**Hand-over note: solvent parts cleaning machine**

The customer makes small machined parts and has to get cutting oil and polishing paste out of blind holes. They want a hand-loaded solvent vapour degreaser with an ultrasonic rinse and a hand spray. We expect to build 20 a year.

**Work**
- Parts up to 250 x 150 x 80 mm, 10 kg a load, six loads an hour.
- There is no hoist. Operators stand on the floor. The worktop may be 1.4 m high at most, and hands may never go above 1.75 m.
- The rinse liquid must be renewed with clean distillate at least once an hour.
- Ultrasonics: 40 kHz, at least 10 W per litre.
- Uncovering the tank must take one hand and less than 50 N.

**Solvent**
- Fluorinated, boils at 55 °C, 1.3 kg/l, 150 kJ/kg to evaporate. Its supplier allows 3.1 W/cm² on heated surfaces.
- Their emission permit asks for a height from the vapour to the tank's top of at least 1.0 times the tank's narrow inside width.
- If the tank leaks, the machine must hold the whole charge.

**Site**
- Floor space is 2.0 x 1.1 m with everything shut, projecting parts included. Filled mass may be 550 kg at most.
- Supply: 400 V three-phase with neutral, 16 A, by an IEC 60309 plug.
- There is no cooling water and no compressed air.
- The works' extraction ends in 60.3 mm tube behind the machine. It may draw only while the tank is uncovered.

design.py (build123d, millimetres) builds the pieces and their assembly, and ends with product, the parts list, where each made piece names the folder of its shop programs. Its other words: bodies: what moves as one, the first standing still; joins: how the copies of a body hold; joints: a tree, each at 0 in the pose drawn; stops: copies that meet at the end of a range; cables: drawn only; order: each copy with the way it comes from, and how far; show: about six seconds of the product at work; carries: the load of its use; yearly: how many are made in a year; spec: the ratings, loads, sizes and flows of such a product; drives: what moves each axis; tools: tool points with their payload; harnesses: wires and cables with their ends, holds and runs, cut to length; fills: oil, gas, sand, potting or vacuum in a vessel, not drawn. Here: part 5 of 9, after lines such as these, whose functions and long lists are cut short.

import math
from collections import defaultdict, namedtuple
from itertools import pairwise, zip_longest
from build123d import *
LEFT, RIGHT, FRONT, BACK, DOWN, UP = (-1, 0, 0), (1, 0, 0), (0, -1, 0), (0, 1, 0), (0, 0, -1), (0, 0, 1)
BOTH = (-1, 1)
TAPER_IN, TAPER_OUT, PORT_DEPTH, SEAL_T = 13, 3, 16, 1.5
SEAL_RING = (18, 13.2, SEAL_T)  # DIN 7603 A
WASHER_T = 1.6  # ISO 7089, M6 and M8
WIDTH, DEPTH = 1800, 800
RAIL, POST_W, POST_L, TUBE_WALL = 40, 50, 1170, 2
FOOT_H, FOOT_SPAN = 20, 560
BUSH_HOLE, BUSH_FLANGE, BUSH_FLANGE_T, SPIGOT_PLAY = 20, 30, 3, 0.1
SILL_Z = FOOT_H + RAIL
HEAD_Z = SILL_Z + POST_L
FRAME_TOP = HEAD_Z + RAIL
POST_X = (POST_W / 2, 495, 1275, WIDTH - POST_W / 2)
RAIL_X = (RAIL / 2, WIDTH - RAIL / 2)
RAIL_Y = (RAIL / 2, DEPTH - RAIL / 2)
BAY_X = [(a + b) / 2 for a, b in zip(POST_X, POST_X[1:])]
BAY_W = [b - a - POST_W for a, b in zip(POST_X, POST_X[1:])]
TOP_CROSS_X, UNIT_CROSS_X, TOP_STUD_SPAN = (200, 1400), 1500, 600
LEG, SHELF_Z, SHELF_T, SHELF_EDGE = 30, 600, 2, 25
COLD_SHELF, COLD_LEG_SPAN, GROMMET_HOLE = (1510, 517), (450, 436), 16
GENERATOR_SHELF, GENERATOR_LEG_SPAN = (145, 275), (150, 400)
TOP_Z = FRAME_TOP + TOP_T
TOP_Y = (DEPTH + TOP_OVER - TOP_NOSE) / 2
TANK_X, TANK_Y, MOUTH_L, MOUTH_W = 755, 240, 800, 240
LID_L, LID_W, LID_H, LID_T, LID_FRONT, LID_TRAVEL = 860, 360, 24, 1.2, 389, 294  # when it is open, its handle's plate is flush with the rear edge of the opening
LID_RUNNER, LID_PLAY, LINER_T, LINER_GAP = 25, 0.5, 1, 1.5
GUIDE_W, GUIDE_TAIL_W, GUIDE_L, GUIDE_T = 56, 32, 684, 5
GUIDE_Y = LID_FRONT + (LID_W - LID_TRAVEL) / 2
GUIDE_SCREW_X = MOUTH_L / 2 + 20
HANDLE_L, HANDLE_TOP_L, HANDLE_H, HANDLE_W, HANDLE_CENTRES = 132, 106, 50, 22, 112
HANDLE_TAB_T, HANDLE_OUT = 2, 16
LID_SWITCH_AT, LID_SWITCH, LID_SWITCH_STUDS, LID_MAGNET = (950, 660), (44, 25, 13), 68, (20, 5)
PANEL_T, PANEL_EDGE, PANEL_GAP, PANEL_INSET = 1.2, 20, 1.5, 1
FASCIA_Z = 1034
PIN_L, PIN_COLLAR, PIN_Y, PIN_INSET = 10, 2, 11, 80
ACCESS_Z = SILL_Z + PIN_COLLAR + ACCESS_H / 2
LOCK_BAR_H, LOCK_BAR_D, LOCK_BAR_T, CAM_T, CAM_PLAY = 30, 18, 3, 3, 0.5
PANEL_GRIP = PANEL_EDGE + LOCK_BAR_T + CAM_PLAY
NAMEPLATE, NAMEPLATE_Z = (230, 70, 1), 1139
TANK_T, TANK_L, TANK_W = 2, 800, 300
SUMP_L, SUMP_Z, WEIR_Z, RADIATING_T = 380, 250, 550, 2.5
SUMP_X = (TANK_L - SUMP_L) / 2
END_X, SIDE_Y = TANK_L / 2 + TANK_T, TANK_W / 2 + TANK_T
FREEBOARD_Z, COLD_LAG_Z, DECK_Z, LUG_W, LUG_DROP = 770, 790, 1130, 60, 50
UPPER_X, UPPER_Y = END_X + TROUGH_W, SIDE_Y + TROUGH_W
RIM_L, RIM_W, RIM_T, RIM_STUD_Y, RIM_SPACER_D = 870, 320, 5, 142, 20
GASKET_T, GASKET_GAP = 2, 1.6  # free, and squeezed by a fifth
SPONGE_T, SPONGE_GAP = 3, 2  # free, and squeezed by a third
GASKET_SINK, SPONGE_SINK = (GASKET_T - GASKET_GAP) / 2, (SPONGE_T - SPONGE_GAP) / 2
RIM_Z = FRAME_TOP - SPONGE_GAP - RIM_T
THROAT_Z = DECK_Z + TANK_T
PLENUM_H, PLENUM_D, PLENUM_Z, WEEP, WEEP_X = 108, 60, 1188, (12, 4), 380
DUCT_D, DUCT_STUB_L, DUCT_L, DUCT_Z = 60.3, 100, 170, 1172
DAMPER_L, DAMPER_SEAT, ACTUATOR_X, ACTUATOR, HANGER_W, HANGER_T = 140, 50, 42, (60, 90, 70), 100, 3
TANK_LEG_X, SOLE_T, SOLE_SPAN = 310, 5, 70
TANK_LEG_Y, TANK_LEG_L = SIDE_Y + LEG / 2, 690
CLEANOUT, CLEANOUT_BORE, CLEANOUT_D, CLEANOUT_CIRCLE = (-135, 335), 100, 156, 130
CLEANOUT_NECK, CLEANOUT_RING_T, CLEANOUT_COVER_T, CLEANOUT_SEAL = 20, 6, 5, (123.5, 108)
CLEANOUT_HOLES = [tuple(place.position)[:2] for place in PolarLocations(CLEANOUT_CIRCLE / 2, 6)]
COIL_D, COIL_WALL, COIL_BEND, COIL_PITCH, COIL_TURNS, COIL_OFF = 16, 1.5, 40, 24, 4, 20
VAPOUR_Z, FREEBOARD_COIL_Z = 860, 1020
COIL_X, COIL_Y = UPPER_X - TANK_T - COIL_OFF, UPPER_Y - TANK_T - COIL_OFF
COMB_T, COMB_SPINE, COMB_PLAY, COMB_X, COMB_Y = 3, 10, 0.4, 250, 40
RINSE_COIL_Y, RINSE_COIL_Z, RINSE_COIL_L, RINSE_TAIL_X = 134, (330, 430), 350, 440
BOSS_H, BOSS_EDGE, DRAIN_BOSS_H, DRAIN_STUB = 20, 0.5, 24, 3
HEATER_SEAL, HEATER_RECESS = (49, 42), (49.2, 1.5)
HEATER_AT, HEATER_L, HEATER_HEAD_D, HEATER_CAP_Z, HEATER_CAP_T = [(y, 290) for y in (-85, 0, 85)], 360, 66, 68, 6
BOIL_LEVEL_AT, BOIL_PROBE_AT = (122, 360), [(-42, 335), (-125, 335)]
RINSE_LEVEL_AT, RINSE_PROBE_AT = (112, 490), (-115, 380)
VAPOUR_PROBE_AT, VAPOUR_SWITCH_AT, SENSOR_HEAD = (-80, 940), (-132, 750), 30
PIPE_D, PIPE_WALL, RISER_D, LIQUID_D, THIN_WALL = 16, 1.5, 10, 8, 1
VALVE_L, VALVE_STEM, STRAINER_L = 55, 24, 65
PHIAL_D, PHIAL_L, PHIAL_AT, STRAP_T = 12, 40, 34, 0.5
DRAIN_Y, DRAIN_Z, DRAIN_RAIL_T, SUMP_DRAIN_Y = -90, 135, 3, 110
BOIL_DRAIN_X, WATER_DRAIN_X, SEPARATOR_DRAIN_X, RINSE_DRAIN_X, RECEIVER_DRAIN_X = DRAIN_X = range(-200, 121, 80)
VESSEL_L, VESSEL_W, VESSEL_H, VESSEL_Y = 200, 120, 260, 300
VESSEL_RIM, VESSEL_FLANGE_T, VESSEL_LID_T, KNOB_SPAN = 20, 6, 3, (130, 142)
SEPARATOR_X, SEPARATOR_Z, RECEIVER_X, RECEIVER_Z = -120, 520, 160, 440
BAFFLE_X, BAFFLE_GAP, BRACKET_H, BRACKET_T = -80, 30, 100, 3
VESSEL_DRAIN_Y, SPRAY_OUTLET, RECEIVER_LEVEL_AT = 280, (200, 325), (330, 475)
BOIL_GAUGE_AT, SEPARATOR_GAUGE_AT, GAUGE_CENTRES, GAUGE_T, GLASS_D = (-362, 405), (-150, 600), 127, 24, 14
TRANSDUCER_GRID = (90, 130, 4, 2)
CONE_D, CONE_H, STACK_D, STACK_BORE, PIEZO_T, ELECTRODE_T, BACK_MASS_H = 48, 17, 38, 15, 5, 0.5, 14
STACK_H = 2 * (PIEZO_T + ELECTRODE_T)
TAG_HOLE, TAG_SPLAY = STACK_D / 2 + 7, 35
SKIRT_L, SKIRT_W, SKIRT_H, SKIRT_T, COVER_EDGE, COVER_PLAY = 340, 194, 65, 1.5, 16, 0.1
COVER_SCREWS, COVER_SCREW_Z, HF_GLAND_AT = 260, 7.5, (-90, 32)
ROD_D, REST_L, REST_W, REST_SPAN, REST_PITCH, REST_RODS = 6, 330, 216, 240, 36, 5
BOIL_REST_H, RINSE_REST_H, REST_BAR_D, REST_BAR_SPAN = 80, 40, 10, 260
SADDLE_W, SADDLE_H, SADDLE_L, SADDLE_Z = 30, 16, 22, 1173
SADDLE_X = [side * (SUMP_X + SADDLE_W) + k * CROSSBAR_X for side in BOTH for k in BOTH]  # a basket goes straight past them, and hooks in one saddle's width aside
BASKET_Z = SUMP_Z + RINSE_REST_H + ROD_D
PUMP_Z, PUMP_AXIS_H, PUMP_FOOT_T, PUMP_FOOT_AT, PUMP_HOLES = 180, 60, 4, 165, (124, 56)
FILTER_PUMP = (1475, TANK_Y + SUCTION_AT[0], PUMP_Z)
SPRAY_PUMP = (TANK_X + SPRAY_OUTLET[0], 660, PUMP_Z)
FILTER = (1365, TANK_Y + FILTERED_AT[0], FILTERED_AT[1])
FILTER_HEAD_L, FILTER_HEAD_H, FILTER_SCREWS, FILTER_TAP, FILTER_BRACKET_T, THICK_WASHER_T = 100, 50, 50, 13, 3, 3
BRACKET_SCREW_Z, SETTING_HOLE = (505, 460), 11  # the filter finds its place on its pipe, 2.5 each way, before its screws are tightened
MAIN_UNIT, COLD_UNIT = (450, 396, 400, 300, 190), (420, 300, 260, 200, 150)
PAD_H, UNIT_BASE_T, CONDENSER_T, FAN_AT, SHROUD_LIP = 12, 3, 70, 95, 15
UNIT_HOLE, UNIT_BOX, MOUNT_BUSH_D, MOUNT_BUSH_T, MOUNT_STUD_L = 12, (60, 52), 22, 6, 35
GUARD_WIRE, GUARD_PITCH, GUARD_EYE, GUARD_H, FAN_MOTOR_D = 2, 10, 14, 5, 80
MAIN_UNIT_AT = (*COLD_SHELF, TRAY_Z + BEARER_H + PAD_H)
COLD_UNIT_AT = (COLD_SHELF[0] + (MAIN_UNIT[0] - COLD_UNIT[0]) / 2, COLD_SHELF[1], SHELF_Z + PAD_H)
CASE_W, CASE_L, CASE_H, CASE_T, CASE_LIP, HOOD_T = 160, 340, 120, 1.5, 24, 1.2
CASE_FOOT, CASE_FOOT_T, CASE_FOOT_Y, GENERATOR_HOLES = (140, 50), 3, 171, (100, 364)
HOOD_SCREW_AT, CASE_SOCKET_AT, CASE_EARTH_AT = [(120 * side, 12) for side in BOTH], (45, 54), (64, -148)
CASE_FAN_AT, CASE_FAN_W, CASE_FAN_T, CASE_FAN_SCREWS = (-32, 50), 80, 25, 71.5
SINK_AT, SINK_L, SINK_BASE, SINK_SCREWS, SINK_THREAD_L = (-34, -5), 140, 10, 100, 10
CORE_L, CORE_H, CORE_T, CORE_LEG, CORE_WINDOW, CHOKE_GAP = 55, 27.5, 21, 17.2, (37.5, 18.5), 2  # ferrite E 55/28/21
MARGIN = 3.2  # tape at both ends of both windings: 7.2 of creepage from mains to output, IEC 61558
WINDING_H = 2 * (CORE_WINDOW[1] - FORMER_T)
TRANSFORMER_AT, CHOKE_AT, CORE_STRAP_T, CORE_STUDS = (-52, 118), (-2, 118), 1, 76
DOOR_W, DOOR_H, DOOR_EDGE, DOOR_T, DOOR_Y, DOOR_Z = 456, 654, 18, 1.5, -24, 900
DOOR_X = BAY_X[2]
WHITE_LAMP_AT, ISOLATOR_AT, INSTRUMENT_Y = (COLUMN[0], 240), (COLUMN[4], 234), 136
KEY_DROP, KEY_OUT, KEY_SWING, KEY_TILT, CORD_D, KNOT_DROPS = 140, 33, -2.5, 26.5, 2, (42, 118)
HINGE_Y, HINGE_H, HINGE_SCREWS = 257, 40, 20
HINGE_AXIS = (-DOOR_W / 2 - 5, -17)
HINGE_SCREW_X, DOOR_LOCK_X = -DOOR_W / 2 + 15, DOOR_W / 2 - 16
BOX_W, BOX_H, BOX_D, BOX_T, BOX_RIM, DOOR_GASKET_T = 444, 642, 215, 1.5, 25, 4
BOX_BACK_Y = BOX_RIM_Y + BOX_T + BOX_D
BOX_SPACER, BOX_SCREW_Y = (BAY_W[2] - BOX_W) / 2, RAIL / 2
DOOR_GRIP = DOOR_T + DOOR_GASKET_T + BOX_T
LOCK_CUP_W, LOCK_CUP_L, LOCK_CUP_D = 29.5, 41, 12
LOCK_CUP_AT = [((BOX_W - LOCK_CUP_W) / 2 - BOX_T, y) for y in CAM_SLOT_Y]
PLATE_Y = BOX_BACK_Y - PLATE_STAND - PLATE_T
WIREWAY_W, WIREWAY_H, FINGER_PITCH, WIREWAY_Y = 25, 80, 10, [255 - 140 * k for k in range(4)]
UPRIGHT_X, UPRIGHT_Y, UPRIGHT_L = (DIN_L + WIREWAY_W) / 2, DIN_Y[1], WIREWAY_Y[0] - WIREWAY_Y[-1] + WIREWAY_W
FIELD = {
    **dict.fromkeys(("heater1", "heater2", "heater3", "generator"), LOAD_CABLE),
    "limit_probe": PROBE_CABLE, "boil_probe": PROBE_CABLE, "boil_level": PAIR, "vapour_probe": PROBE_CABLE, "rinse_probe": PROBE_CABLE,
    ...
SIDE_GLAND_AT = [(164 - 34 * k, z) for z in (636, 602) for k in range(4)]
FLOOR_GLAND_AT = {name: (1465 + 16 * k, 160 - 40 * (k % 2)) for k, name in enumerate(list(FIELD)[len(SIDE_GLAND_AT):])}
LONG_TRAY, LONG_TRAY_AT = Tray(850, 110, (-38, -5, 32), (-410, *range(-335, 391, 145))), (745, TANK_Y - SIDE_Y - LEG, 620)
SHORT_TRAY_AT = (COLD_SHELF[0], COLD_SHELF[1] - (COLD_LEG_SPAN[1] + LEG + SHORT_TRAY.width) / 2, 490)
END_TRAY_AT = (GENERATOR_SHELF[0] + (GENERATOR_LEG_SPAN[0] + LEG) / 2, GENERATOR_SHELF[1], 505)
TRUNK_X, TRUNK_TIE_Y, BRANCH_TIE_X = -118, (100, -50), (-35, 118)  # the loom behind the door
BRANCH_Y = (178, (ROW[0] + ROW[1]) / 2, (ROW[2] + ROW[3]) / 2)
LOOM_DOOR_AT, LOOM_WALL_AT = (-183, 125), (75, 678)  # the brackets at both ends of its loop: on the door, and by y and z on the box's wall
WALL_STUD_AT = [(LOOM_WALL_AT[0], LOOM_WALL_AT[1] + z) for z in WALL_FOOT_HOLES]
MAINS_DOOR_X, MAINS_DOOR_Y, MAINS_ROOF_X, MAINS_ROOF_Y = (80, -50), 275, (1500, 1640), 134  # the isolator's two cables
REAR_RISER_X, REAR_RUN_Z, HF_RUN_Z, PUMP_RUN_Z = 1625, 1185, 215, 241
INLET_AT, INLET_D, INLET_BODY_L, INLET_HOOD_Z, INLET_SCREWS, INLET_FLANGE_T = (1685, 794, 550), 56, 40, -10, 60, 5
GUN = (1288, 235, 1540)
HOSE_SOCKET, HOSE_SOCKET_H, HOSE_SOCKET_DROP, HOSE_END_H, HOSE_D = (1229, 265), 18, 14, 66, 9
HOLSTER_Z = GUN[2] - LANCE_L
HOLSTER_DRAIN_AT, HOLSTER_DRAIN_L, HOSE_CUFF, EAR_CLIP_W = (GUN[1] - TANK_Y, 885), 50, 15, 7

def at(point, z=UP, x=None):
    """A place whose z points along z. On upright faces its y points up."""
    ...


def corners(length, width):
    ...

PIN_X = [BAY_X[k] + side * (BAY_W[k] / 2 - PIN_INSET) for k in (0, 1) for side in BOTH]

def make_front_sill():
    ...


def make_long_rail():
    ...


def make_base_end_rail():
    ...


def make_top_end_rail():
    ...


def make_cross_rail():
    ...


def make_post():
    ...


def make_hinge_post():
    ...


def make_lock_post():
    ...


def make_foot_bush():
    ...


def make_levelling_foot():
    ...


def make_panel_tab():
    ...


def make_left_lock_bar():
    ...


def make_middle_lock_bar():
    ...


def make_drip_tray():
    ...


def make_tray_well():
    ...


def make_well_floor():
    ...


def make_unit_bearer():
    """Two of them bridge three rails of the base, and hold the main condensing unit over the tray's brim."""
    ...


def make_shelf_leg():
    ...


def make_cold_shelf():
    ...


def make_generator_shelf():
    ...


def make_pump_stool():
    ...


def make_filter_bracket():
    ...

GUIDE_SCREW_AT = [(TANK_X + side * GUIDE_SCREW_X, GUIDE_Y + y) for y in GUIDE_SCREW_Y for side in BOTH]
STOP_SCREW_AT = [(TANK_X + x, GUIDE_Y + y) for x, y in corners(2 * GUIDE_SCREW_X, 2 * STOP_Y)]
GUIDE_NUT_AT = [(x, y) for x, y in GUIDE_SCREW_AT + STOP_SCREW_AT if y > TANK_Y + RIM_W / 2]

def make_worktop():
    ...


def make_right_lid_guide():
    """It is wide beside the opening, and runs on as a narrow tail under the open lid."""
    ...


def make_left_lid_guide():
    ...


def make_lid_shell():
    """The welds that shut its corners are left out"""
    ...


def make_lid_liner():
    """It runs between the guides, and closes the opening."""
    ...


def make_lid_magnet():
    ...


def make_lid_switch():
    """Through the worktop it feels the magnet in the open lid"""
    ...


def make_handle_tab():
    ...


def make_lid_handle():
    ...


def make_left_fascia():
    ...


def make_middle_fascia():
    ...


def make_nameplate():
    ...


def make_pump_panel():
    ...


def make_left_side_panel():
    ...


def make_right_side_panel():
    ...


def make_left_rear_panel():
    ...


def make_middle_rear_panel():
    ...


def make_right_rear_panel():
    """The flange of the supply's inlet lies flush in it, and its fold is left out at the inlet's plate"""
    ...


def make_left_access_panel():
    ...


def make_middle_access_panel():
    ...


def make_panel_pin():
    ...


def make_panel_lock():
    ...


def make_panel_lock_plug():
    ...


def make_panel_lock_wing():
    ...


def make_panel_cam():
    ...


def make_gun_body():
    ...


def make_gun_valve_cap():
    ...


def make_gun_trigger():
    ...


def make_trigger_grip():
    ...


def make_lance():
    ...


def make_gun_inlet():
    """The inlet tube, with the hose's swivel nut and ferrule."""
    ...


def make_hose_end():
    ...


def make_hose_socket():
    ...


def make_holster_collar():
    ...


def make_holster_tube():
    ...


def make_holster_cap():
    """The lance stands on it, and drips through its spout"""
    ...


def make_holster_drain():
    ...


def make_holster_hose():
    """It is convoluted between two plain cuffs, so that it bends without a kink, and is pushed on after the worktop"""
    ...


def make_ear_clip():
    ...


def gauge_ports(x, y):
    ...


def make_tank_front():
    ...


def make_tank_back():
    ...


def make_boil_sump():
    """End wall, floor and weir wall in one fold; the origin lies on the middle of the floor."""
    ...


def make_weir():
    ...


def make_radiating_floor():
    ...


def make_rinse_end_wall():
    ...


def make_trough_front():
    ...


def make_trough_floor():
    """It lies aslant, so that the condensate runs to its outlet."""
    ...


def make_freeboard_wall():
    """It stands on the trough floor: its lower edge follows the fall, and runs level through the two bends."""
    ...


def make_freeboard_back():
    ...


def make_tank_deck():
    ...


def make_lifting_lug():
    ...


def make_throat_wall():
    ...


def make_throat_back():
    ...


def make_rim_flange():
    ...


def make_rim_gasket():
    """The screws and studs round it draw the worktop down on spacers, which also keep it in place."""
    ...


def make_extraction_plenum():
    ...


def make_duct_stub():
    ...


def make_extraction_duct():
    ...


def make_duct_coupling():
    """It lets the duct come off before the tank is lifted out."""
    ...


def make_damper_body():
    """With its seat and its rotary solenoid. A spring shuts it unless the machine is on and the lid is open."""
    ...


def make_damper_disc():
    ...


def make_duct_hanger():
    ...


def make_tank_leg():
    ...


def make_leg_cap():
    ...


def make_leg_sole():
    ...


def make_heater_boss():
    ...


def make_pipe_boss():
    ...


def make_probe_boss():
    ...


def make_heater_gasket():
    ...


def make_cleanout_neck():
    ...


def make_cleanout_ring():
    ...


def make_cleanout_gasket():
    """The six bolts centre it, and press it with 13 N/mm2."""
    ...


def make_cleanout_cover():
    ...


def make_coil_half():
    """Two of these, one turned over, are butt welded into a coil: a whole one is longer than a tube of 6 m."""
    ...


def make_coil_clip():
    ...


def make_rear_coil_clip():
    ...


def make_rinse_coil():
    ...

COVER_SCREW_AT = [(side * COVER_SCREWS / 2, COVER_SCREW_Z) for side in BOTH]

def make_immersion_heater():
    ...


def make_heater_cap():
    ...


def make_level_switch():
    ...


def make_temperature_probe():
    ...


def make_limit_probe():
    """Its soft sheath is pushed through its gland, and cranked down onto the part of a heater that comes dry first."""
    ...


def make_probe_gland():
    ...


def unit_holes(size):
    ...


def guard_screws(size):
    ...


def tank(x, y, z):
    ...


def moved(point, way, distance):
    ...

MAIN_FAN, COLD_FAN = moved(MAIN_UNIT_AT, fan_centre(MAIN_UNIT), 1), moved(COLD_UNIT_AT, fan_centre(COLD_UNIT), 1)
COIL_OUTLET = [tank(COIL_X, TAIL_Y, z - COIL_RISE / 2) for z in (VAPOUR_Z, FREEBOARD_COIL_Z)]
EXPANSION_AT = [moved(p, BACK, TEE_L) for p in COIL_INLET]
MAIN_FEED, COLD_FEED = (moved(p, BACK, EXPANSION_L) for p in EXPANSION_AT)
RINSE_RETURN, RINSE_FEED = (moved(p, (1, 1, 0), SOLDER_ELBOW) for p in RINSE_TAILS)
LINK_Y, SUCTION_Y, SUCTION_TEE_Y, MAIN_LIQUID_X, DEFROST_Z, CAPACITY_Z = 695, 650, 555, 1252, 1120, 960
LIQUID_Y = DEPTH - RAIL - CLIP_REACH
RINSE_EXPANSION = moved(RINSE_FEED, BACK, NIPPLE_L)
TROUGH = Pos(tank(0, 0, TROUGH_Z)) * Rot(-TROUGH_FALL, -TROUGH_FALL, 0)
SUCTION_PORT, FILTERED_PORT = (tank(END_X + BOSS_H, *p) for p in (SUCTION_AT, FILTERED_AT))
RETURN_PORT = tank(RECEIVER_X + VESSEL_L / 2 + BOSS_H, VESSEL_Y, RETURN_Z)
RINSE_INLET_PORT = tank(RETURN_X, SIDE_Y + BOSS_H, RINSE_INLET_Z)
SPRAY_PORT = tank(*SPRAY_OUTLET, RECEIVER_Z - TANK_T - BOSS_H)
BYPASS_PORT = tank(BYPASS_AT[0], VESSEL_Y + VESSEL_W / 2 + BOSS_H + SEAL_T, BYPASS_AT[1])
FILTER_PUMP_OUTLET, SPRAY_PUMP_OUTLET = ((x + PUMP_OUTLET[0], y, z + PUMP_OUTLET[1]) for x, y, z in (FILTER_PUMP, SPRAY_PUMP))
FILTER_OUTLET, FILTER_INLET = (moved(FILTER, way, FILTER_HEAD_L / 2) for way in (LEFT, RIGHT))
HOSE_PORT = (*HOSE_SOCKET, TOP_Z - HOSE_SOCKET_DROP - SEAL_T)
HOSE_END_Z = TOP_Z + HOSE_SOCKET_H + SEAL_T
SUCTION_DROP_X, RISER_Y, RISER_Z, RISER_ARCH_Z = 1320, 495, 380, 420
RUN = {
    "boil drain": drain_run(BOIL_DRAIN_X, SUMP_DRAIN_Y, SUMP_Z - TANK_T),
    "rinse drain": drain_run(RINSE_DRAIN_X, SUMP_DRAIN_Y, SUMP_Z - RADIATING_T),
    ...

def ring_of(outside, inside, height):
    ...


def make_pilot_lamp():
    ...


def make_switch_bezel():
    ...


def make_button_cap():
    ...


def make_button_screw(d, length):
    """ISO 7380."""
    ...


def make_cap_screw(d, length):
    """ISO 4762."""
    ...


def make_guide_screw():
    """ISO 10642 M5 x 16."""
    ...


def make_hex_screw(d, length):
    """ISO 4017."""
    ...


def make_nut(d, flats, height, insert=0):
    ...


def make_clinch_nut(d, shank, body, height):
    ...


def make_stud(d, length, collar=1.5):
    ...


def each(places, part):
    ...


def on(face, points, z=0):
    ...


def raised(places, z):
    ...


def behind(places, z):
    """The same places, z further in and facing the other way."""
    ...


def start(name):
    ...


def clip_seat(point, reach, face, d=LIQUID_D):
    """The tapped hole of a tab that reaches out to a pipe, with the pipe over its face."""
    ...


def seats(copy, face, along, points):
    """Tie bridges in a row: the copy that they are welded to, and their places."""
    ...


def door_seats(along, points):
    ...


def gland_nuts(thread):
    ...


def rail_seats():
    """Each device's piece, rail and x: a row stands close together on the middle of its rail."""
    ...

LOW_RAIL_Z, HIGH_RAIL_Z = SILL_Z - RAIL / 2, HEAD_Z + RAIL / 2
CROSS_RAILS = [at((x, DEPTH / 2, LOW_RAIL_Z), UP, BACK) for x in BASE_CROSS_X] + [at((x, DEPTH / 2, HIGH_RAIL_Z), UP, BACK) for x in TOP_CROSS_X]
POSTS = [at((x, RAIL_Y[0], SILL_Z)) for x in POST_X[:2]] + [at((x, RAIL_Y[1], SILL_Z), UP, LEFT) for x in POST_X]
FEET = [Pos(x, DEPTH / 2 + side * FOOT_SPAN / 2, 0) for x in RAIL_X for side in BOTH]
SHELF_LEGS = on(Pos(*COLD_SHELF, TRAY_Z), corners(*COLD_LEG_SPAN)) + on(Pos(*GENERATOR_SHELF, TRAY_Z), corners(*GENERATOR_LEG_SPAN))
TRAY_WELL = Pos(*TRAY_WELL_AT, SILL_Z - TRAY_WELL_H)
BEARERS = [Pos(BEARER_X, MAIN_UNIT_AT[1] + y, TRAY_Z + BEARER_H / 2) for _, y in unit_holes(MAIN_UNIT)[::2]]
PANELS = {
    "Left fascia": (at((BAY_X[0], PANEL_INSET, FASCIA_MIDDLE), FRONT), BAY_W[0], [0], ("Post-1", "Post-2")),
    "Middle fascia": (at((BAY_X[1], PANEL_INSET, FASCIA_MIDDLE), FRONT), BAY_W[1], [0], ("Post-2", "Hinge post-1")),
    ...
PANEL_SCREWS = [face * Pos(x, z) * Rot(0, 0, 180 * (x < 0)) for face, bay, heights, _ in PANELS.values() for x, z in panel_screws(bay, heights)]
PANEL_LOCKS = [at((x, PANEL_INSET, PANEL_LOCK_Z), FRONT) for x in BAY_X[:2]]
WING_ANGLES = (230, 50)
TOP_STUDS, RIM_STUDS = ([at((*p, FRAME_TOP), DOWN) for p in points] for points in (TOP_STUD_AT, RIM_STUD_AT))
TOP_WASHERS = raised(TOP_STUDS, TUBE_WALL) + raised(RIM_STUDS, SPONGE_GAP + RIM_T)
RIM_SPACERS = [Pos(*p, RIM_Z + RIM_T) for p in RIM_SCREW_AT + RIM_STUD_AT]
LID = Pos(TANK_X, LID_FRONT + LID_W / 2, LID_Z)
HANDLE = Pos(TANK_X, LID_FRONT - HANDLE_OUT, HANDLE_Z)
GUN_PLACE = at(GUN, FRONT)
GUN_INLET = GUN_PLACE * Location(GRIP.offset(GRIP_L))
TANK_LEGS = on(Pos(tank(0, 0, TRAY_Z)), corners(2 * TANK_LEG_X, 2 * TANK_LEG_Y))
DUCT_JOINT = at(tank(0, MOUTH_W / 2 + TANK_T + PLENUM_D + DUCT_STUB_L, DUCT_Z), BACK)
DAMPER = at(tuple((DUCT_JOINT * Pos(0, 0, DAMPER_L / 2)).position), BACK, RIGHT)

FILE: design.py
HEATER_BOSSES = [at(tank(-END_X, *p), LEFT) for p in HEATER_AT]
LEVEL_BOSSES = [at(tank(-END_X, *BOIL_LEVEL_AT), LEFT), at(tank(RECEIVER_X + VESSEL_L / 2, *RECEIVER_LEVEL_AT), RIGHT), at(tank(END_X, *RINSE_LEVEL_AT), RIGHT)]
PIPE_BOSSES = LEVEL_BOSSES + raised([at(SUCTION_PORT, RIGHT), at(FILTERED_PORT, RIGHT), at(RINSE_INLET_PORT, BACK), at(RETURN_PORT, RIGHT), at(SPRAY_PORT, DOWN)], -BOSS_H)
GAUGES = [at(tank(x, y, z), way) * Pos(0, 0, BOSS_H) for (x, z), y, way in ((BOIL_GAUGE_AT, -SIDE_Y, FRONT), (SEPARATOR_GAUGE_AT, VESSEL_Y + VESSEL_W / 2, BACK))]
GAUGE_PORTS = [place for gauge in GAUGES for place in on(gauge, gauge_ports(0, 0))]
PROBE_BOSSES = [*(at(tank(-END_X, *p), LEFT) for p in BOIL_PROBE_AT), at(tank(END_X, *RINSE_PROBE_AT), RIGHT), at(tank(-UPPER_X, *VAPOUR_PROBE_AT), LEFT)]
SWITCH_BOSS, BYPASS_BOSS = at(tank(END_X, *VAPOUR_SWITCH_AT), RIGHT), at(moved(BYPASS_PORT, FRONT, BOSS_H + SEAL_T), BACK)
LIMIT_PROBE, *PROBES, VAPOUR_SWITCH = SENSORS = raised([*PROBE_BOSSES, SWITCH_BOSS], BOSS_H + SEAL_T)
SEAL_RINGS = raised([*SENSORS, at(BYPASS_PORT, BACK), at(HOSE_PORT, DOWN), Pos(*HOSE_SOCKET, HOSE_END_Z)], -SEAL_T)
DRAIN_BOSSES = [at(tank(x, DRAIN_Y - DRAIN_RAIL_T, DRAIN_Z), FRONT) for x in DRAIN_X]
CLEANOUT_PLACE = at(tank(CLEANOUT[0], -SIDE_Y, CLEANOUT[1]), FRONT)
CLEANOUT_FACE = CLEANOUT_PLACE * Pos(0, 0, CLEANOUT_NECK + CLEANOUT_RING_T)
HEATERS = raised(HEATER_BOSSES, BOSS_H - HEATER_RECESS[1] + GASKET_T)
COIL_HALVES = [Pos(tank(0, 0, z)) * Rot(0, angle, 0) for z in (VAPOUR_Z, FREEBOARD_COIL_Z) for angle in (0, 180)]
CLIP_SEATS = [(-COMB_X, TANK_T - UPPER_Y, BACK), (COMB_X, TANK_T - UPPER_Y, BACK), (TANK_T - UPPER_X, COMB_Y, RIGHT), (UPPER_X - TANK_T, COMB_Y, LEFT)]
COMB_Z, REAR_SLOPE = [z + COMB_PLAY / 2 for z in (VAPOUR_Z, FREEBOARD_COIL_Z)], COIL_PITCH / (2 * COIL_X)
COIL_CLIPS = [at(tank(x, y, z), tuple(Vector(way).cross(Vector(UP))), way) for z in COMB_Z for x, y, way in CLIP_SEATS]
REAR_CLIPS = [at(tank(side * COMB_X, UPPER_Y - TANK_T, z + side * COMB_X * REAR_SLOPE), (1, 0, REAR_SLOPE), FRONT) for z in COMB_Z for side in BOTH]
SEPARATOR, RECEIVER = VESSELS = [Pos(tank(SEPARATOR_X, VESSEL_Y, SEPARATOR_Z)), Pos(tank(RECEIVER_X, VESSEL_Y, RECEIVER_Z))]
VESSEL_FRONT = at((0, -VESSEL_W / 2, 0), FRONT)
VESSEL_LID_Z = VESSEL_H + VESSEL_FLANGE_T + SPONGE_GAP
VESSEL_BRACKETS = [at(tank(x + side * 80 + BRACKET_T / 2, SIDE_Y, z + BRACKET_H), RIGHT) for x, z in ((SEPARATOR_X, SEPARATOR_Z), (RECEIVER_X, RECEIVER_Z)) for side in BOTH]
TRANSDUCERS = [at(tank(SUMP_X, 0, SUMP_Z - RADIATING_T), DOWN) * place for place in GridLocations(*TRANSDUCER_GRID)]
# The tags of both rows point to the middle, the live one to one side and the return to the other
ELECTRODES = [place * Pos(0, 0, CONE_H + k * STACK_H / 2 - ELECTRODE_T) * Rot(0, 0, math.copysign(90 + side * TAG_SPLAY, place.position.Y - TANK_Y)) for k, side in enumerate(BOTH, 1) for place in TRANSDUCERS]
SKIRT = Pos(tank(SUMP_X, 0, SUMP_Z - RADIATING_T - SKIRT_H))
SKIRT_FACES = [SKIRT * at(moved((0, 0, 0), way, SKIRT_W / 2), way) for way in (FRONT, BACK)]
COVER_FIXINGS = [place for face in SKIRT_FACES for place in on(face, COVER_SCREW_AT)]
HF_GLAND = SKIRT * at((HF_GLAND_AT[0], SKIRT_W / 2, HF_GLAND_AT[1]), BACK)
RESTS = [(-SUMP_X, BOIL_REST_H), (SUMP_X, RINSE_REST_H)]
REST_ROD_PLACES = [at(tank(x, (k - REST_RODS // 2) * REST_PITCH, SUMP_Z + height + ROD_D / 2), RIGHT) for x, height in RESTS for k in range(REST_RODS)]
BASKET = Pos(tank(SUMP_X, 0, BASKET_Z))
SADDLES = [at(tank(x, side * (MOUTH_W - SADDLE_L) / 2, SADDLE_Z), BACK, RIGHT) for side in BOTH for x in SADDLE_X]

# The five drains are shut and plugged. The return valve is open, and so are the two that shut off pump and filter for a change of cartridge
VALVE_NAMES = ["boil drain", "water drain", "separator drain", "rinse drain", "receiver drain", "filter valve", "return valve", "filtrate valve"]
VALVES = [*raised(DRAIN_BOSSES, DRAIN_BOSS_H), at(SUCTION_PORT, RIGHT), at(RETURN_PORT, RIGHT), at(FILTERED_PORT, RIGHT, UP)]
LEVERS = [valve * Pos(0, 0, VALVE_STEM) * Rot(0, -90 * ("drain" in name), 0) for name, valve in zip(VALVE_NAMES, VALVES)]
STRAIGHT_FITTINGS = [at(SPRAY_PUMP, LEFT), at(moved(SUCTION_PORT, RIGHT, VALVE_L), RIGHT), at(moved(FILTER_PUMP, LEFT, STRAINER_L), LEFT), at(moved(FILTERED_PORT, RIGHT, VALVE_L), RIGHT),
                     at(FILTER_OUTLET, LEFT), at(FILTER_INLET, RIGHT)]
ELBOW_FITTINGS = [at(moved(RETURN_PORT, RIGHT, VALVE_L), RIGHT, DOWN), at(RINSE_INLET_PORT, BACK, DOWN), at(SPRAY_PORT, DOWN, LEFT), at(FILTER_PUMP_OUTLET, UP, RIGHT)]
PUMPS = [at(SPRAY_PUMP, RIGHT), at(FILTER_PUMP, RIGHT)]
STOOLS = [Pos(x + PUMP_FOOT_AT, y, z - PUMP_AXIS_H) for x, y, z in (SPRAY_PUMP, FILTER_PUMP)]
PUMP_SCREWS = [place for stool in STOOLS for place in on(stool, corners(*PUMP_HOLES[::-1]))]
FILTER_TOP = Pos(FILTER) * Pos(0, 0, FILTER_HEAD_H / 2)
BRACKET_FIXINGS = [at((POST_X[2], RAIL, z), BACK) for z in BRACKET_SCREW_Z]
FILTER_WASHERS = raised(BRACKET_FIXINGS + on(FILTER_TOP, [(side * FILTER_SCREWS / 2, 0) for side in BOTH]), FILTER_BRACKET_T)

EXPANSION_VALVES = [at(p, BACK) for p in [*EXPANSION_AT, RINSE_EXPANSION]]

# The main phial lies behind the separator's coil, so that the refrigerant still boils in that. The lagging tape over the phials is left out
PHIALS = [place * Pos(0, (PHIAL_D + COIL_D) / 2, -PHIAL_AT) for place in (at(RUN["separator suction"][-1], RIGHT), at(COIL_OUTLET[1], BACK), at(RINSE_RETURN, FRONT))]
# Each pipe clip's seat, the copy that its tab is welded to, and the line that it holds
REAR_LINES = [(MAIN_FEED[2], "Main liquid line-1"), (CAPACITY_Z, "Capacity line-1"), (COLD_FEED[2], "Freeboard liquid line-1"), (DEFROST_Z, "Defrost line-1")]
LINE_CLIPS = [*((clip_seat((POST_X[1], LIQUID_Y, z), FRONT, UP), "Post-4", line) for z, line in REAR_LINES),
              *((clip_seat((POST_X[2], LIQUID_Y, z), FRONT, UP), "Post-5", line) for z, line in REAR_LINES[1:]),
              *((clip_seat((MAIN_LIQUID_X, LIQUID_Y, z), FRONT, LEFT), "Post-5", line) for z, line in ((350, "Liquid feed line-1"), (750, "Main liquid line-1")))]
RISER_CLIPS = [(clip_seat((HOSE_SOCKET[0], TANK_Y + RINSE_COIL_Y, RISER_Z), RIGHT, UP, RISER_D), "Rinse end wall-1", "Spray riser-1"),
               (clip_seat((*HOSE_SOCKET, 700), RIGHT, FRONT, RISER_D), "Rinse end wall-1", "Spray riser-1")]
CLIP_TABS, CLIP_HOSTS, CLIPPED = zip(*LINE_CLIPS, *RISER_CLIPS)
EAR_CLIPS = raised([at(RUN["holster"][0], DOWN), at(RUN["holster"][-1], RIGHT)], (HOSE_CUFF - EAR_CLIP_W) / 2)

FAN_GUARDS = raised([at(MAIN_FAN, LEFT), at(COLD_FAN, LEFT)], SHROUD_LIP)
GUARD_SCREWS = [place for guard, size in zip(FAN_GUARDS, (MAIN_UNIT, COLD_UNIT)) for place in on(guard, guard_screws(size), GUARD_H)]
MOUNTS = on(Pos(MAIN_UNIT_AT), unit_holes(MAIN_UNIT), -PAD_H) + on(Pos(COLD_UNIT_AT), unit_holes(COLD_UNIT), -PAD_H)
SOLE_STUDS = [leg * Pos(side * SOLE_SPAN / 2, 0) for leg in TANK_LEGS for side in BOTH]
GENERATOR_PLACE = Pos(*GENERATOR_SHELF, SHELF_Z)
GENERATOR_STUDS = on(GENERATOR_PLACE, corners(*GENERATOR_HOLES))
MOUNT_BUSHES = raised(MOUNTS, PAD_H + UNIT_BASE_T)
FLOOR_WASHERS = raised(SOLE_STUDS, SOLE_T) + raised(MOUNT_BUSHES, MOUNT_BUSH_T) + raised(GENERATOR_STUDS, CASE_FOOT_T)

GENERATOR = GENERATOR_PLACE * Pos(0, 0, CASE_FOOT_T + CASE_T)
CASE_INLET, HF_SOCKET = (GENERATOR * at((CASE_SOCKET_AT[0], way[1] * CASE_L / 2, CASE_SOCKET_AT[1]), way) for way in (FRONT, BACK))
HOOD_FIXINGS = [GENERATOR * at((way[0] * CASE_W / 2, *p), way) for way in (LEFT, RIGHT) for p in HOOD_SCREW_AT]
CASE_FAN = GENERATOR * at((CASE_FAN_AT[0], CASE_T - CASE_L / 2, CASE_FAN_AT[1]), BACK)
SINK_FACE = GENERATOR * at((*SINK_AT, 0), RIGHT)
TRANSFORMER, CHOKE = CORES = on(GENERATOR, [TRANSFORMER_AT, CHOKE_AT], CORE_H)
MARGINS = [TRANSFORMER * Pos(0, 0, side * (WINDING_H - MARGIN) / 2) for side in BOTH]

DOOR = at((DOOR_X, DOOR_Y, DOOR_Z), FRONT)
PLATE = at((DOOR_X, PLATE_Y, DOOR_Z), FRONT)
BOX = Pos(DOOR_X, BOX_BACK_Y, DOOR_Z)
HINGES = [Pos(DOOR_X + HINGE_AXIS[0], DOOR_Y - HINGE_AXIS[1], DOOR_Z + k * HINGE_Y) for k in BOTH]
BOX_FIXINGS = [at((DOOR_X - way[0] * BAY_W[2] / 2, BOX_SCREW_Y, DOOR_Z + k * HINGE_Y), way) for way in (RIGHT, LEFT) for k in BOTH]
DOOR_LOCKS = on(DOOR, [(DOOR_LOCK_X, k * HINGE_Y) for k in BOTH])
BOX_LEFT, BOX_BOTTOM = DOOR_X - BOX_W / 2, DOOR_Z - BOX_H / 2
GLANDS = dict(zip(FIELD, [*(at((BOX_LEFT, *p), LEFT) for p in SIDE_GLAND_AT), *(at((*p, BOX_BOTTOM), DOWN) for p in FLOOR_GLAND_AT.values())]))
GLAND_NUTS = gland_nuts(16) + behind([HF_GLAND], SKIRT_T) + behind([HF_SOCKET], CASE_T)
INLET = at(INLET_AT, BACK)
RAIL_SEATS = dict(rail_seats())
WIREWAYS = on(PLATE, [(0, y) for y in WIREWAY_Y])
UPRIGHTS = [PLATE * Pos(side * UPRIGHT_X, UPRIGHT_Y) * Rot(0, 0, -90 * side) for side in BOTH]
LONG_TRAY_PLACE, SHORT_TRAY_PLACE, END_TRAY_PLACE = at(LONG_TRAY_AT, RIGHT, DOWN), at(SHORT_TRAY_AT, RIGHT, FRONT), at(END_TRAY_AT, BACK, DOWN)
# Earth studs, by the copies that they are welded to; the lug points along x
EARTH_STUDS = {
    "Rinse end wall-1": at(tank(END_X, -10, 450), RIGHT, UP),
    "Lock post-1": at((POST_X[3] - 9, RAIL, 470), BACK, UP),
    "Box shell-1": at((DOOR_X + BOX_W / 2 - BOX_T, 160, 690), LEFT, DOWN),
    "Control door-1": at((DOOR_X - 116, DOOR_Y + DOOR_T, DOOR_Z + 240), BACK, DOWN),
    "Generator chassis-1": GENERATOR * at((*CASE_EARTH_AT, 0), UP, LEFT),
}
EARTH_LUGS = raised(EARTH_STUDS.values(), 1)
COLD_LEG = tuple(SHELF_LEGS[0].position)[:2]
COLD_EDGE, SHELF_EDGE_Z = [v - (LEG + 5 * SHELF_T) / 2 for v in COLD_LEG], SHELF_Z - 14
# Cable stays, by the copies that they are welded to: up to the vapour probe, back to the spray pump, and on to the transducers
STAYS = {
    "Generator shelf-1": at((END_TRAY_AT[0] + 2.5 * SHELF_T, TANK_Y + VAPOUR_PROBE_AT[0], SHELF_Z - SHELF_EDGE), RIGHT),
    "Shelf leg-1": at((COLD_LEG[0] - LEG / 2, COLD_LEG[1] - LEG / 2, PUMP_RUN_Z), LEFT, UP),
    "Tank leg-3": at((TANK_X - TANK_LEG_X - LEG / 2, TANK_Y + SIDE_Y + LEG, HF_RUN_Z), BACK, UP),
}
DOOR_BRACKET, WALL_BRACKET = DOOR * at((*LOOM_DOOR_AT, -DOOR_T), RIGHT, DOWN), at((BOX_LEFT + BOX_T, *LOOM_WALL_AT))
WALL_STUDS = [at((BOX_LEFT, *point), RIGHT) for point in WALL_STUD_AT]
# Rows of tie bridges on the painted box and door, and on the stainless frame
TIE_BRIDGES = {
    "roof": seats("Box roof-1", DOWN, RIGHT, [(x, MAINS_ROOF_Y, DOOR_Z + BOX_H / 2 - BOX_T) for x in MAINS_ROOF_X]),
    "side": seats("Box shell-1", LEFT, UP, [(BOX_LEFT, 184, 680)]),
    "riser": seats("Box shell-1", BACK, UP, [(REAR_RISER_X, BOX_BACK_Y, z) for z in range(670, 1106, 145)]),
    "back": seats("Box shell-1", BACK, LEFT, [(1490, BOX_BACK_Y, REAR_RUN_Z)]),
    "mains": door_seats(LEFT, [(x, MAINS_DOOR_Y) for x in MAINS_DOOR_X]),
    "trunk": door_seats(BACK, [(TRUNK_X, y) for y in TRUNK_TIE_Y]),
    "branch": door_seats(RIGHT, [(x, y) for y in BRANCH_Y for x in BRANCH_TIE_X]),
}
FRAME_BRIDGES = {
    "shelf side": seats("Cold shelf-1", LEFT, BACK, [(COLD_EDGE[0], y, SHELF_EDGE_Z) for y in (330, 420, 540)]),
    "shelf front": seats("Cold shelf-1", FRONT, LEFT, [(x, COLD_EDGE[1], SHELF_EDGE_Z) for x in (1520, 1440)]),
    "under shelf": seats("Cold shelf-1", DOWN, BACK, [(INLET_AT[0], y, SHELF_Z - SHELF_T) for y in (380, 495, 610)]),
    "cross rail": seats("Cross rail-7", DOWN, BACK, [(TOP_CROSS_X[1], y, HEAD_Z) for y in (300, 440, 580)]),
    "rear rail": seats("Long rail-3", FRONT, LEFT, [(x, DEPTH - RAIL, HIGH_RAIL_Z) for x in (1290, 1150, 1010)]),
}
ISOLATOR = DOOR * Pos(ISOLATOR_AT)
LOCK_CUPS = behind(on(DOOR, LOCK_CUP_AT), DOOR_GRIP + LOCK_CUP_D)
KEY_CORD = ISOLATOR * Pos(0, 0, KEY_OUT) * Rot(0, 0, KEY_SWING)

if __name__ == "__main__":
    lamp, bezel, cap = make_pilot_lamp(), make_switch_bezel(), make_button_cap()
    assembly = Compound(children=[
        at((WIDTH / 2, RAIL_Y[0], LOW_RAIL_Z)) * make_front_sill(),  # Front sill-1
        *each([at((WIDTH / 2, RAIL_Y[1], LOW_RAIL_Z), UP, LEFT), at((WIDTH / 2, RAIL_Y[0], HIGH_RAIL_Z)), at((WIDTH / 2, RAIL_Y[1], HIGH_RAIL_Z), UP, LEFT)], make_long_rail()),  # Long rail
        *each([at((x, DEPTH / 2, LOW_RAIL_Z), UP, way) for x, way in zip(RAIL_X, (FRONT, BACK))], make_base_end_rail()),  # Base end rail
        *each([at((x, DEPTH / 2, HIGH_RAIL_Z), UP, way) for x, way in zip(RAIL_X, (FRONT, BACK))], make_top_end_rail()),  # Top end rail
        *each(CROSS_RAILS, make_cross_rail()),  # Cross rail
        *each(POSTS, make_post()),  # Post
        Pos(POST_X[2], RAIL_Y[0], SILL_Z) * make_hinge_post(),  # Hinge post-1
        Pos(POST_X[3], RAIL_Y[0], SILL_Z) * make_lock_post(),  # Lock post-1
        *each(raised(FEET, FOOT_H), make_foot_bush()),  # Foot bush
        *each(FEET, make_levelling_foot()),  # Levelling foot
        *each(behind(FEET, BUSH_FLANGE_T - FOOT_H), make_nut(12, 18, 6)),  # Foot nut
        *each(raised(PANEL_SCREWS, -PANEL_T), make_panel_tab()),  # Panel tab
        at((BAY_X[0], PANEL_INSET + PANEL_EDGE, FASCIA_Z - 4), FRONT) * make_left_lock_bar(),  # Left lock bar-1
        at((BAY_X[1], PANEL_INSET + PANEL_EDGE, FASCIA_Z - 4), FRONT) * make_middle_lock_bar(),  # Middle lock bar-1
        *each(SOLE_STUDS + GENERATOR_STUDS, make_stud(8, 20)),  # Floor stud
        *each(MOUNTS, make_stud(8, MOUNT_STUD_L)),  # Mount stud
        at((WIDTH / 2, DEPTH / 2, SILL_Z), DOWN) * make_drip_tray(),  # Drip tray-1
        TRAY_WELL * make_tray_well(),  # Tray well-1
        TRAY_WELL * make_well_floor(),  # Well floor-1
        *each(BEARERS, make_unit_bearer()),  # Unit bearer
        *each(SHELF_LEGS, make_shelf_leg()),  # Shelf leg
        Pos(*COLD_SHELF, SHELF_Z) * make_cold_shelf(),  # Cold shelf-1
        GENERATOR_PLACE * make_generator_shelf(),  # Generator shelf-1
        *each(STOOLS, make_pump_stool()),  # Pump stool
        *each(behind(PUMP_SCREWS, SHELF_T), make_clinch_nut(6, 8.7, 11, 4)),  # Stool nut
        FILTER_TOP * make_filter_bracket(),  # Filter bracket-1
        *each(FILTER_WASHERS, ring_of(17, 6.4, THICK_WASHER_T)),  # Filter washer
        *each(raised(FILTER_WASHERS[:2], THICK_WASHER_T), make_hex_screw(6, 16)),  # Bracket screw
        *each(FLOOR_WASHERS, ring_of(16, 8.4, WASHER_T)),  # Floor washer
        *each(raised(FLOOR_WASHERS, WASHER_T), make_nut(8, 13, 6.8, 2.4)),  # Floor nut

        *each(TOP_STUDS, make_stud(6, 12)),  # Worktop stud
        *each(RIM_STUDS, make_stud(6, 16)),  # Rim stud
        Pos(WIDTH / 2, TOP_Y, TOP_Z) * make_worktop(),  # Worktop-1
        *each(TOP_WASHERS, ring_of(18, 6.4, WASHER_T)),  # Worktop washer
        *each(raised(TOP_WASHERS, WASHER_T), make_nut(6, 10, 5.2)),  # Worktop nut
        Pos(TANK_X - GUIDE_SCREW_X, GUIDE_Y, TOP_Z + GUIDE_T) * make_left_lid_guide(),  # Left lid guide-1
        Pos(TANK_X + GUIDE_SCREW_X, GUIDE_Y, TOP_Z + GUIDE_T) * make_right_lid_guide(),  # Right lid guide-1
        *each([Pos(*p, TOP_Z + GUIDE_T - 0.5) for p in GUIDE_SCREW_AT], make_guide_screw()),  # Guide screw
        *each([Pos(*p, TOP_Z + GUIDE_T) for p in STOP_SCREW_AT], make_cap_screw(5, 16)),  # Stop screw
        *each([at((*p, FRAME_TOP), DOWN) for p in GUIDE_NUT_AT], make_clinch_nut(5, 6.4, 8.7, 2)),  # Guide nut
        LID * make_lid_shell(),  # Lid shell-1
        at((TANK_X, LID_FRONT + LID_W / 2, TOP_Z + LINER_GAP), DOWN) * make_lid_liner(),  # Lid liner-1
        Pos(*LID_SWITCH_AT, TOP_Z + LINER_GAP + LINER_T) * make_lid_magnet(),  # Lid magnet-1
        Pos(*LID_SWITCH_AT, FRAME_TOP) * make_lid_switch(),  # Lid switch-1
        HANDLE * make_handle_tab(),  # Handle tab-1
        HANDLE * make_lid_handle(),  # Lid handle-1
        *each(behind(on(HANDLE, [(side * HANDLE_CENTRES / 2, 0) for side in BOTH]), HANDLE_TAB_T), make_button_screw(6, 12)),  # Handle screw

        PANELS["Left fascia"][0] * make_left_fascia(),  # Left fascia-1
        PANELS["Middle fascia"][0] * make_middle_fascia(),  # Middle fascia-1
        at((BAY_X[1], PANEL_INSET, NAMEPLATE_Z), FRONT) * make_nameplate(),  # Nameplate-1
        PANELS["Pump panel"][0] * make_pump_panel(),  # Pump panel-1
        PANELS["Left side panel"][0] * make_left_side_panel(),  # Left side panel-1
        PANELS["Right side panel"][0] * make_right_side_panel(),  # Right side panel-1
        PANELS["Left rear panel"][0] * make_left_rear_panel(),  # Left rear panel-1
        PANELS["Middle rear panel"][0] * make_middle_rear_panel(),  # Middle rear panel-1
        PANELS["Right rear panel"][0] * make_right_rear_panel(),  # Right rear panel-1
        *each(PANEL_SCREWS, make_button_screw(5, 10)),  # Panel screw
        at((BAY_X[0], PANEL_INSET, ACCESS_Z), FRONT) * make_left_access_panel(),  # Left access panel-1
        at((BAY_X[1], PANEL_INSET, ACCESS_Z), FRONT) * make_middle_access_panel(),  # Middle access panel-1
        *each([Pos(x, PIN_Y, SILL_Z) for x in PIN_X], make_panel_pin()),  # Panel pin
        *each(PANEL_LOCKS, make_panel_lock()),  # Panel lock
        *each(PANEL_LOCKS, make_panel_lock_plug()),  # Panel lock plug
        *each([lock * Rot(0, 0, angle) for lock, angle in zip(PANEL_LOCKS, WING_ANGLES)], make_panel_lock_wing()),  # Panel lock wing
        *each(behind(PANEL_LOCKS, PANEL_T), make_nut(19, 24, 4)),  # Panel lock nut
        *each(raised(PANEL_LOCKS, -PANEL_GRIP), make_panel_cam()),  # Panel cam
        *each(behind(PANEL_LOCKS, PANEL_GRIP + CAM_T), make_hex_screw(5, 8)),  # Panel cam screw

        Pos(*HOSE_SOCKET, TOP_Z) * make_hose_socket(),  # Hose socket-1
        Pos(*HOSE_SOCKET, HOSE_END_Z) * make_hose_end(),  # Hose end-1
        Pos(*GUN[:2], TOP_Z) * make_holster_collar(),  # Holster collar-1
        Pos(*GUN[:2], HOLSTER_Z) * make_holster_tube(),  # Holster tube-1
        Pos(*GUN[:2], HOLSTER_Z) * make_holster_cap(),  # Holster cap-1
        start("holster") * make_holster_hose(),  # Holster hose-1
        *each(EAR_CLIPS, make_ear_clip()),  # Ear clip
        at(tank(UPPER_X, *HOLSTER_DRAIN_AT), RIGHT) * make_holster_drain(),  # Holster drain-1
        GUN_PLACE * make_gun_body(),  # Gun body-1
        GUN_PLACE * make_gun_valve_cap(),  # Gun valve cap-1
        GUN_PLACE * make_gun_trigger(),  # Gun trigger-1
        GUN_PLACE * make_trigger_grip(),  # Trigger grip-1
        GUN_INLET * make_gun_inlet(),  # Gun inlet-1
        Pos(GUN) * make_lance(),  # Lance-1

        at(tank(0, -TANK_W / 2, 0), FRONT) * make_tank_front(),  # Tank front-1
        at(tank(0, SIDE_Y, 0), FRONT) * make_tank_back(),  # Tank back-1
        Pos(tank(-SUMP_X, 0, SUMP_Z)) * make_boil_sump(),  # Boil sump-1
        Pos(tank(0, 0, WEIR_Z)) * make_weir(),  # Weir-1
        Pos(tank(SUMP_X, 0, SUMP_Z)) * make_radiating_floor(),  # Radiating floor-1
        at(tank(TANK_L / 2, 0, 0), RIGHT) * make_rinse_end_wall(),  # Rinse end wall-1
        TROUGH * make_trough_floor(),  # Trough floor-1
        TROUGH * make_trough_front(),  # Trough front-1
        at(tank(0, -UPPER_Y, FREEBOARD_Z), UP, LEFT) * make_freeboard_wall(),  # Freeboard wall-1
        at(tank(0, UPPER_Y, 0), FRONT) * make_freeboard_back(),  # Freeboard back-1
        Pos(tank(0, 0, DECK_Z)) * make_tank_deck(),  # Tank deck-1
        *each([at(tank(way[0] * UPPER_X, 0, DECK_Z), way) for way in (LEFT, RIGHT)], make_lifting_lug()),  # Lifting lug
        at(tank(0, -MOUTH_W / 2 - TANK_T, THROAT_Z), UP, LEFT) * make_throat_wall(),  # Throat wall-1
        at(tank(0, MOUTH_W / 2 + TANK_T, 0), FRONT) * make_throat_back(),  # Throat back-1
        Pos(tank(0, 0, RIM_Z)) * make_rim_flange(),  # Rim flange-1
        Pos(tank(0, 0, RIM_Z + RIM_T - SPONGE_SINK)) * make_rim_gasket(),  # Rim gasket-1
        *each(RIM_SPACERS, ring_of(RIM_SPACER_D, 10.5, SPONGE_GAP)),  # Rim spacer
        at(tank(0, MOUTH_W / 2 + TANK_T + PLENUM_D, PLENUM_Z), BACK) * make_extraction_plenum(),  # Extraction plenum-1
        DUCT_JOINT * Pos(0, 0, -DUCT_STUB_L) * make_duct_stub(),  # Duct stub-1
        *each([DUCT_JOINT, DUCT_JOINT * Pos(0, 0, DAMPER_L)], make_duct_coupling()),  # Duct coupling
        DAMPER * make_damper_body(),  # Damper body-1
        DAMPER * make_damper_disc(),  # Damper disc-1
        DUCT_JOINT * Pos(0, 0, DAMPER_L) * make_extraction_duct(),  # Extraction duct-1

        at((TANK_X, DEPTH - RAIL + 5, DUCT_Z), BACK) * make_duct_hanger(),  # Duct hanger-1
        *each(raised(TANK_LEGS, SOLE_T), make_tank_leg()),  # Tank leg
        *each(TANK_LEGS, make_leg_sole()),  # Leg sole
        *each(raised(TANK_LEGS, SOLE_T + TANK_LEG_L), make_leg_cap()),  # Leg cap
        *each(HEATER_BOSSES, make_heater_boss()),  # Heater boss
        *each(PIPE_BOSSES, make_pipe_boss()),  # Pipe boss
        *each([*PROBE_BOSSES, *raised(GAUGE_PORTS, -BOSS_H), BYPASS_BOSS, SWITCH_BOSS], make_probe_boss()),  # Probe boss
        CLEANOUT_PLACE * make_cleanout_neck(),  # Cleanout neck-1
        CLEANOUT_PLACE * Pos(0, 0, CLEANOUT_NECK) * make_cleanout_ring(),  # Cleanout ring-1
        CLEANOUT_FACE * make_cleanout_gasket(),  # Cleanout gasket-1
        CLEANOUT_FACE * Pos(0, 0, GASKET_T) * make_cleanout_cover(),  # Cleanout cover-1
        *each(on(CLEANOUT_FACE, CLEANOUT_HOLES, GASKET_T + CLEANOUT_COVER_T), make_hex_screw(6, 16)),  # Cleanout bolt
        *each(COIL_HALVES, make_coil_half()),  # Coil half
        *each(COIL_CLIPS, make_coil_clip()),  # Coil clip
        *each(REAR_CLIPS, make_rear_coil_clip()),  # Rear coil clip
        start("rinse coil") * make_rinse_coil(),  # Rinse coil-1
        *each(raised(HEATERS, -GASKET_T), make_heater_gasket()),  # Heater gasket
        *each(HEATERS, make_immersion_heater()),  # Immersion heater
        *each(raised(HEATERS, HEATER_CAP_Z), make_heater_cap()),  # Heater cap
        *each(raised(LEVEL_BOSSES, BOSS_H), make_level_switch()),  # Level switch
        *each(SEAL_RINGS, ring_of(*SEAL_RING)),  # Seal ring
        *each(PROBES, make_temperature_probe()),  # Temperature probe
        VAPOUR_SWITCH * make_temperature_probe(),  # Vapour switch-1
        LIMIT_PROBE * make_probe_gland(),  # Probe gland-1
        LIMIT_PROBE * make_limit_probe(),  # Limit probe-1
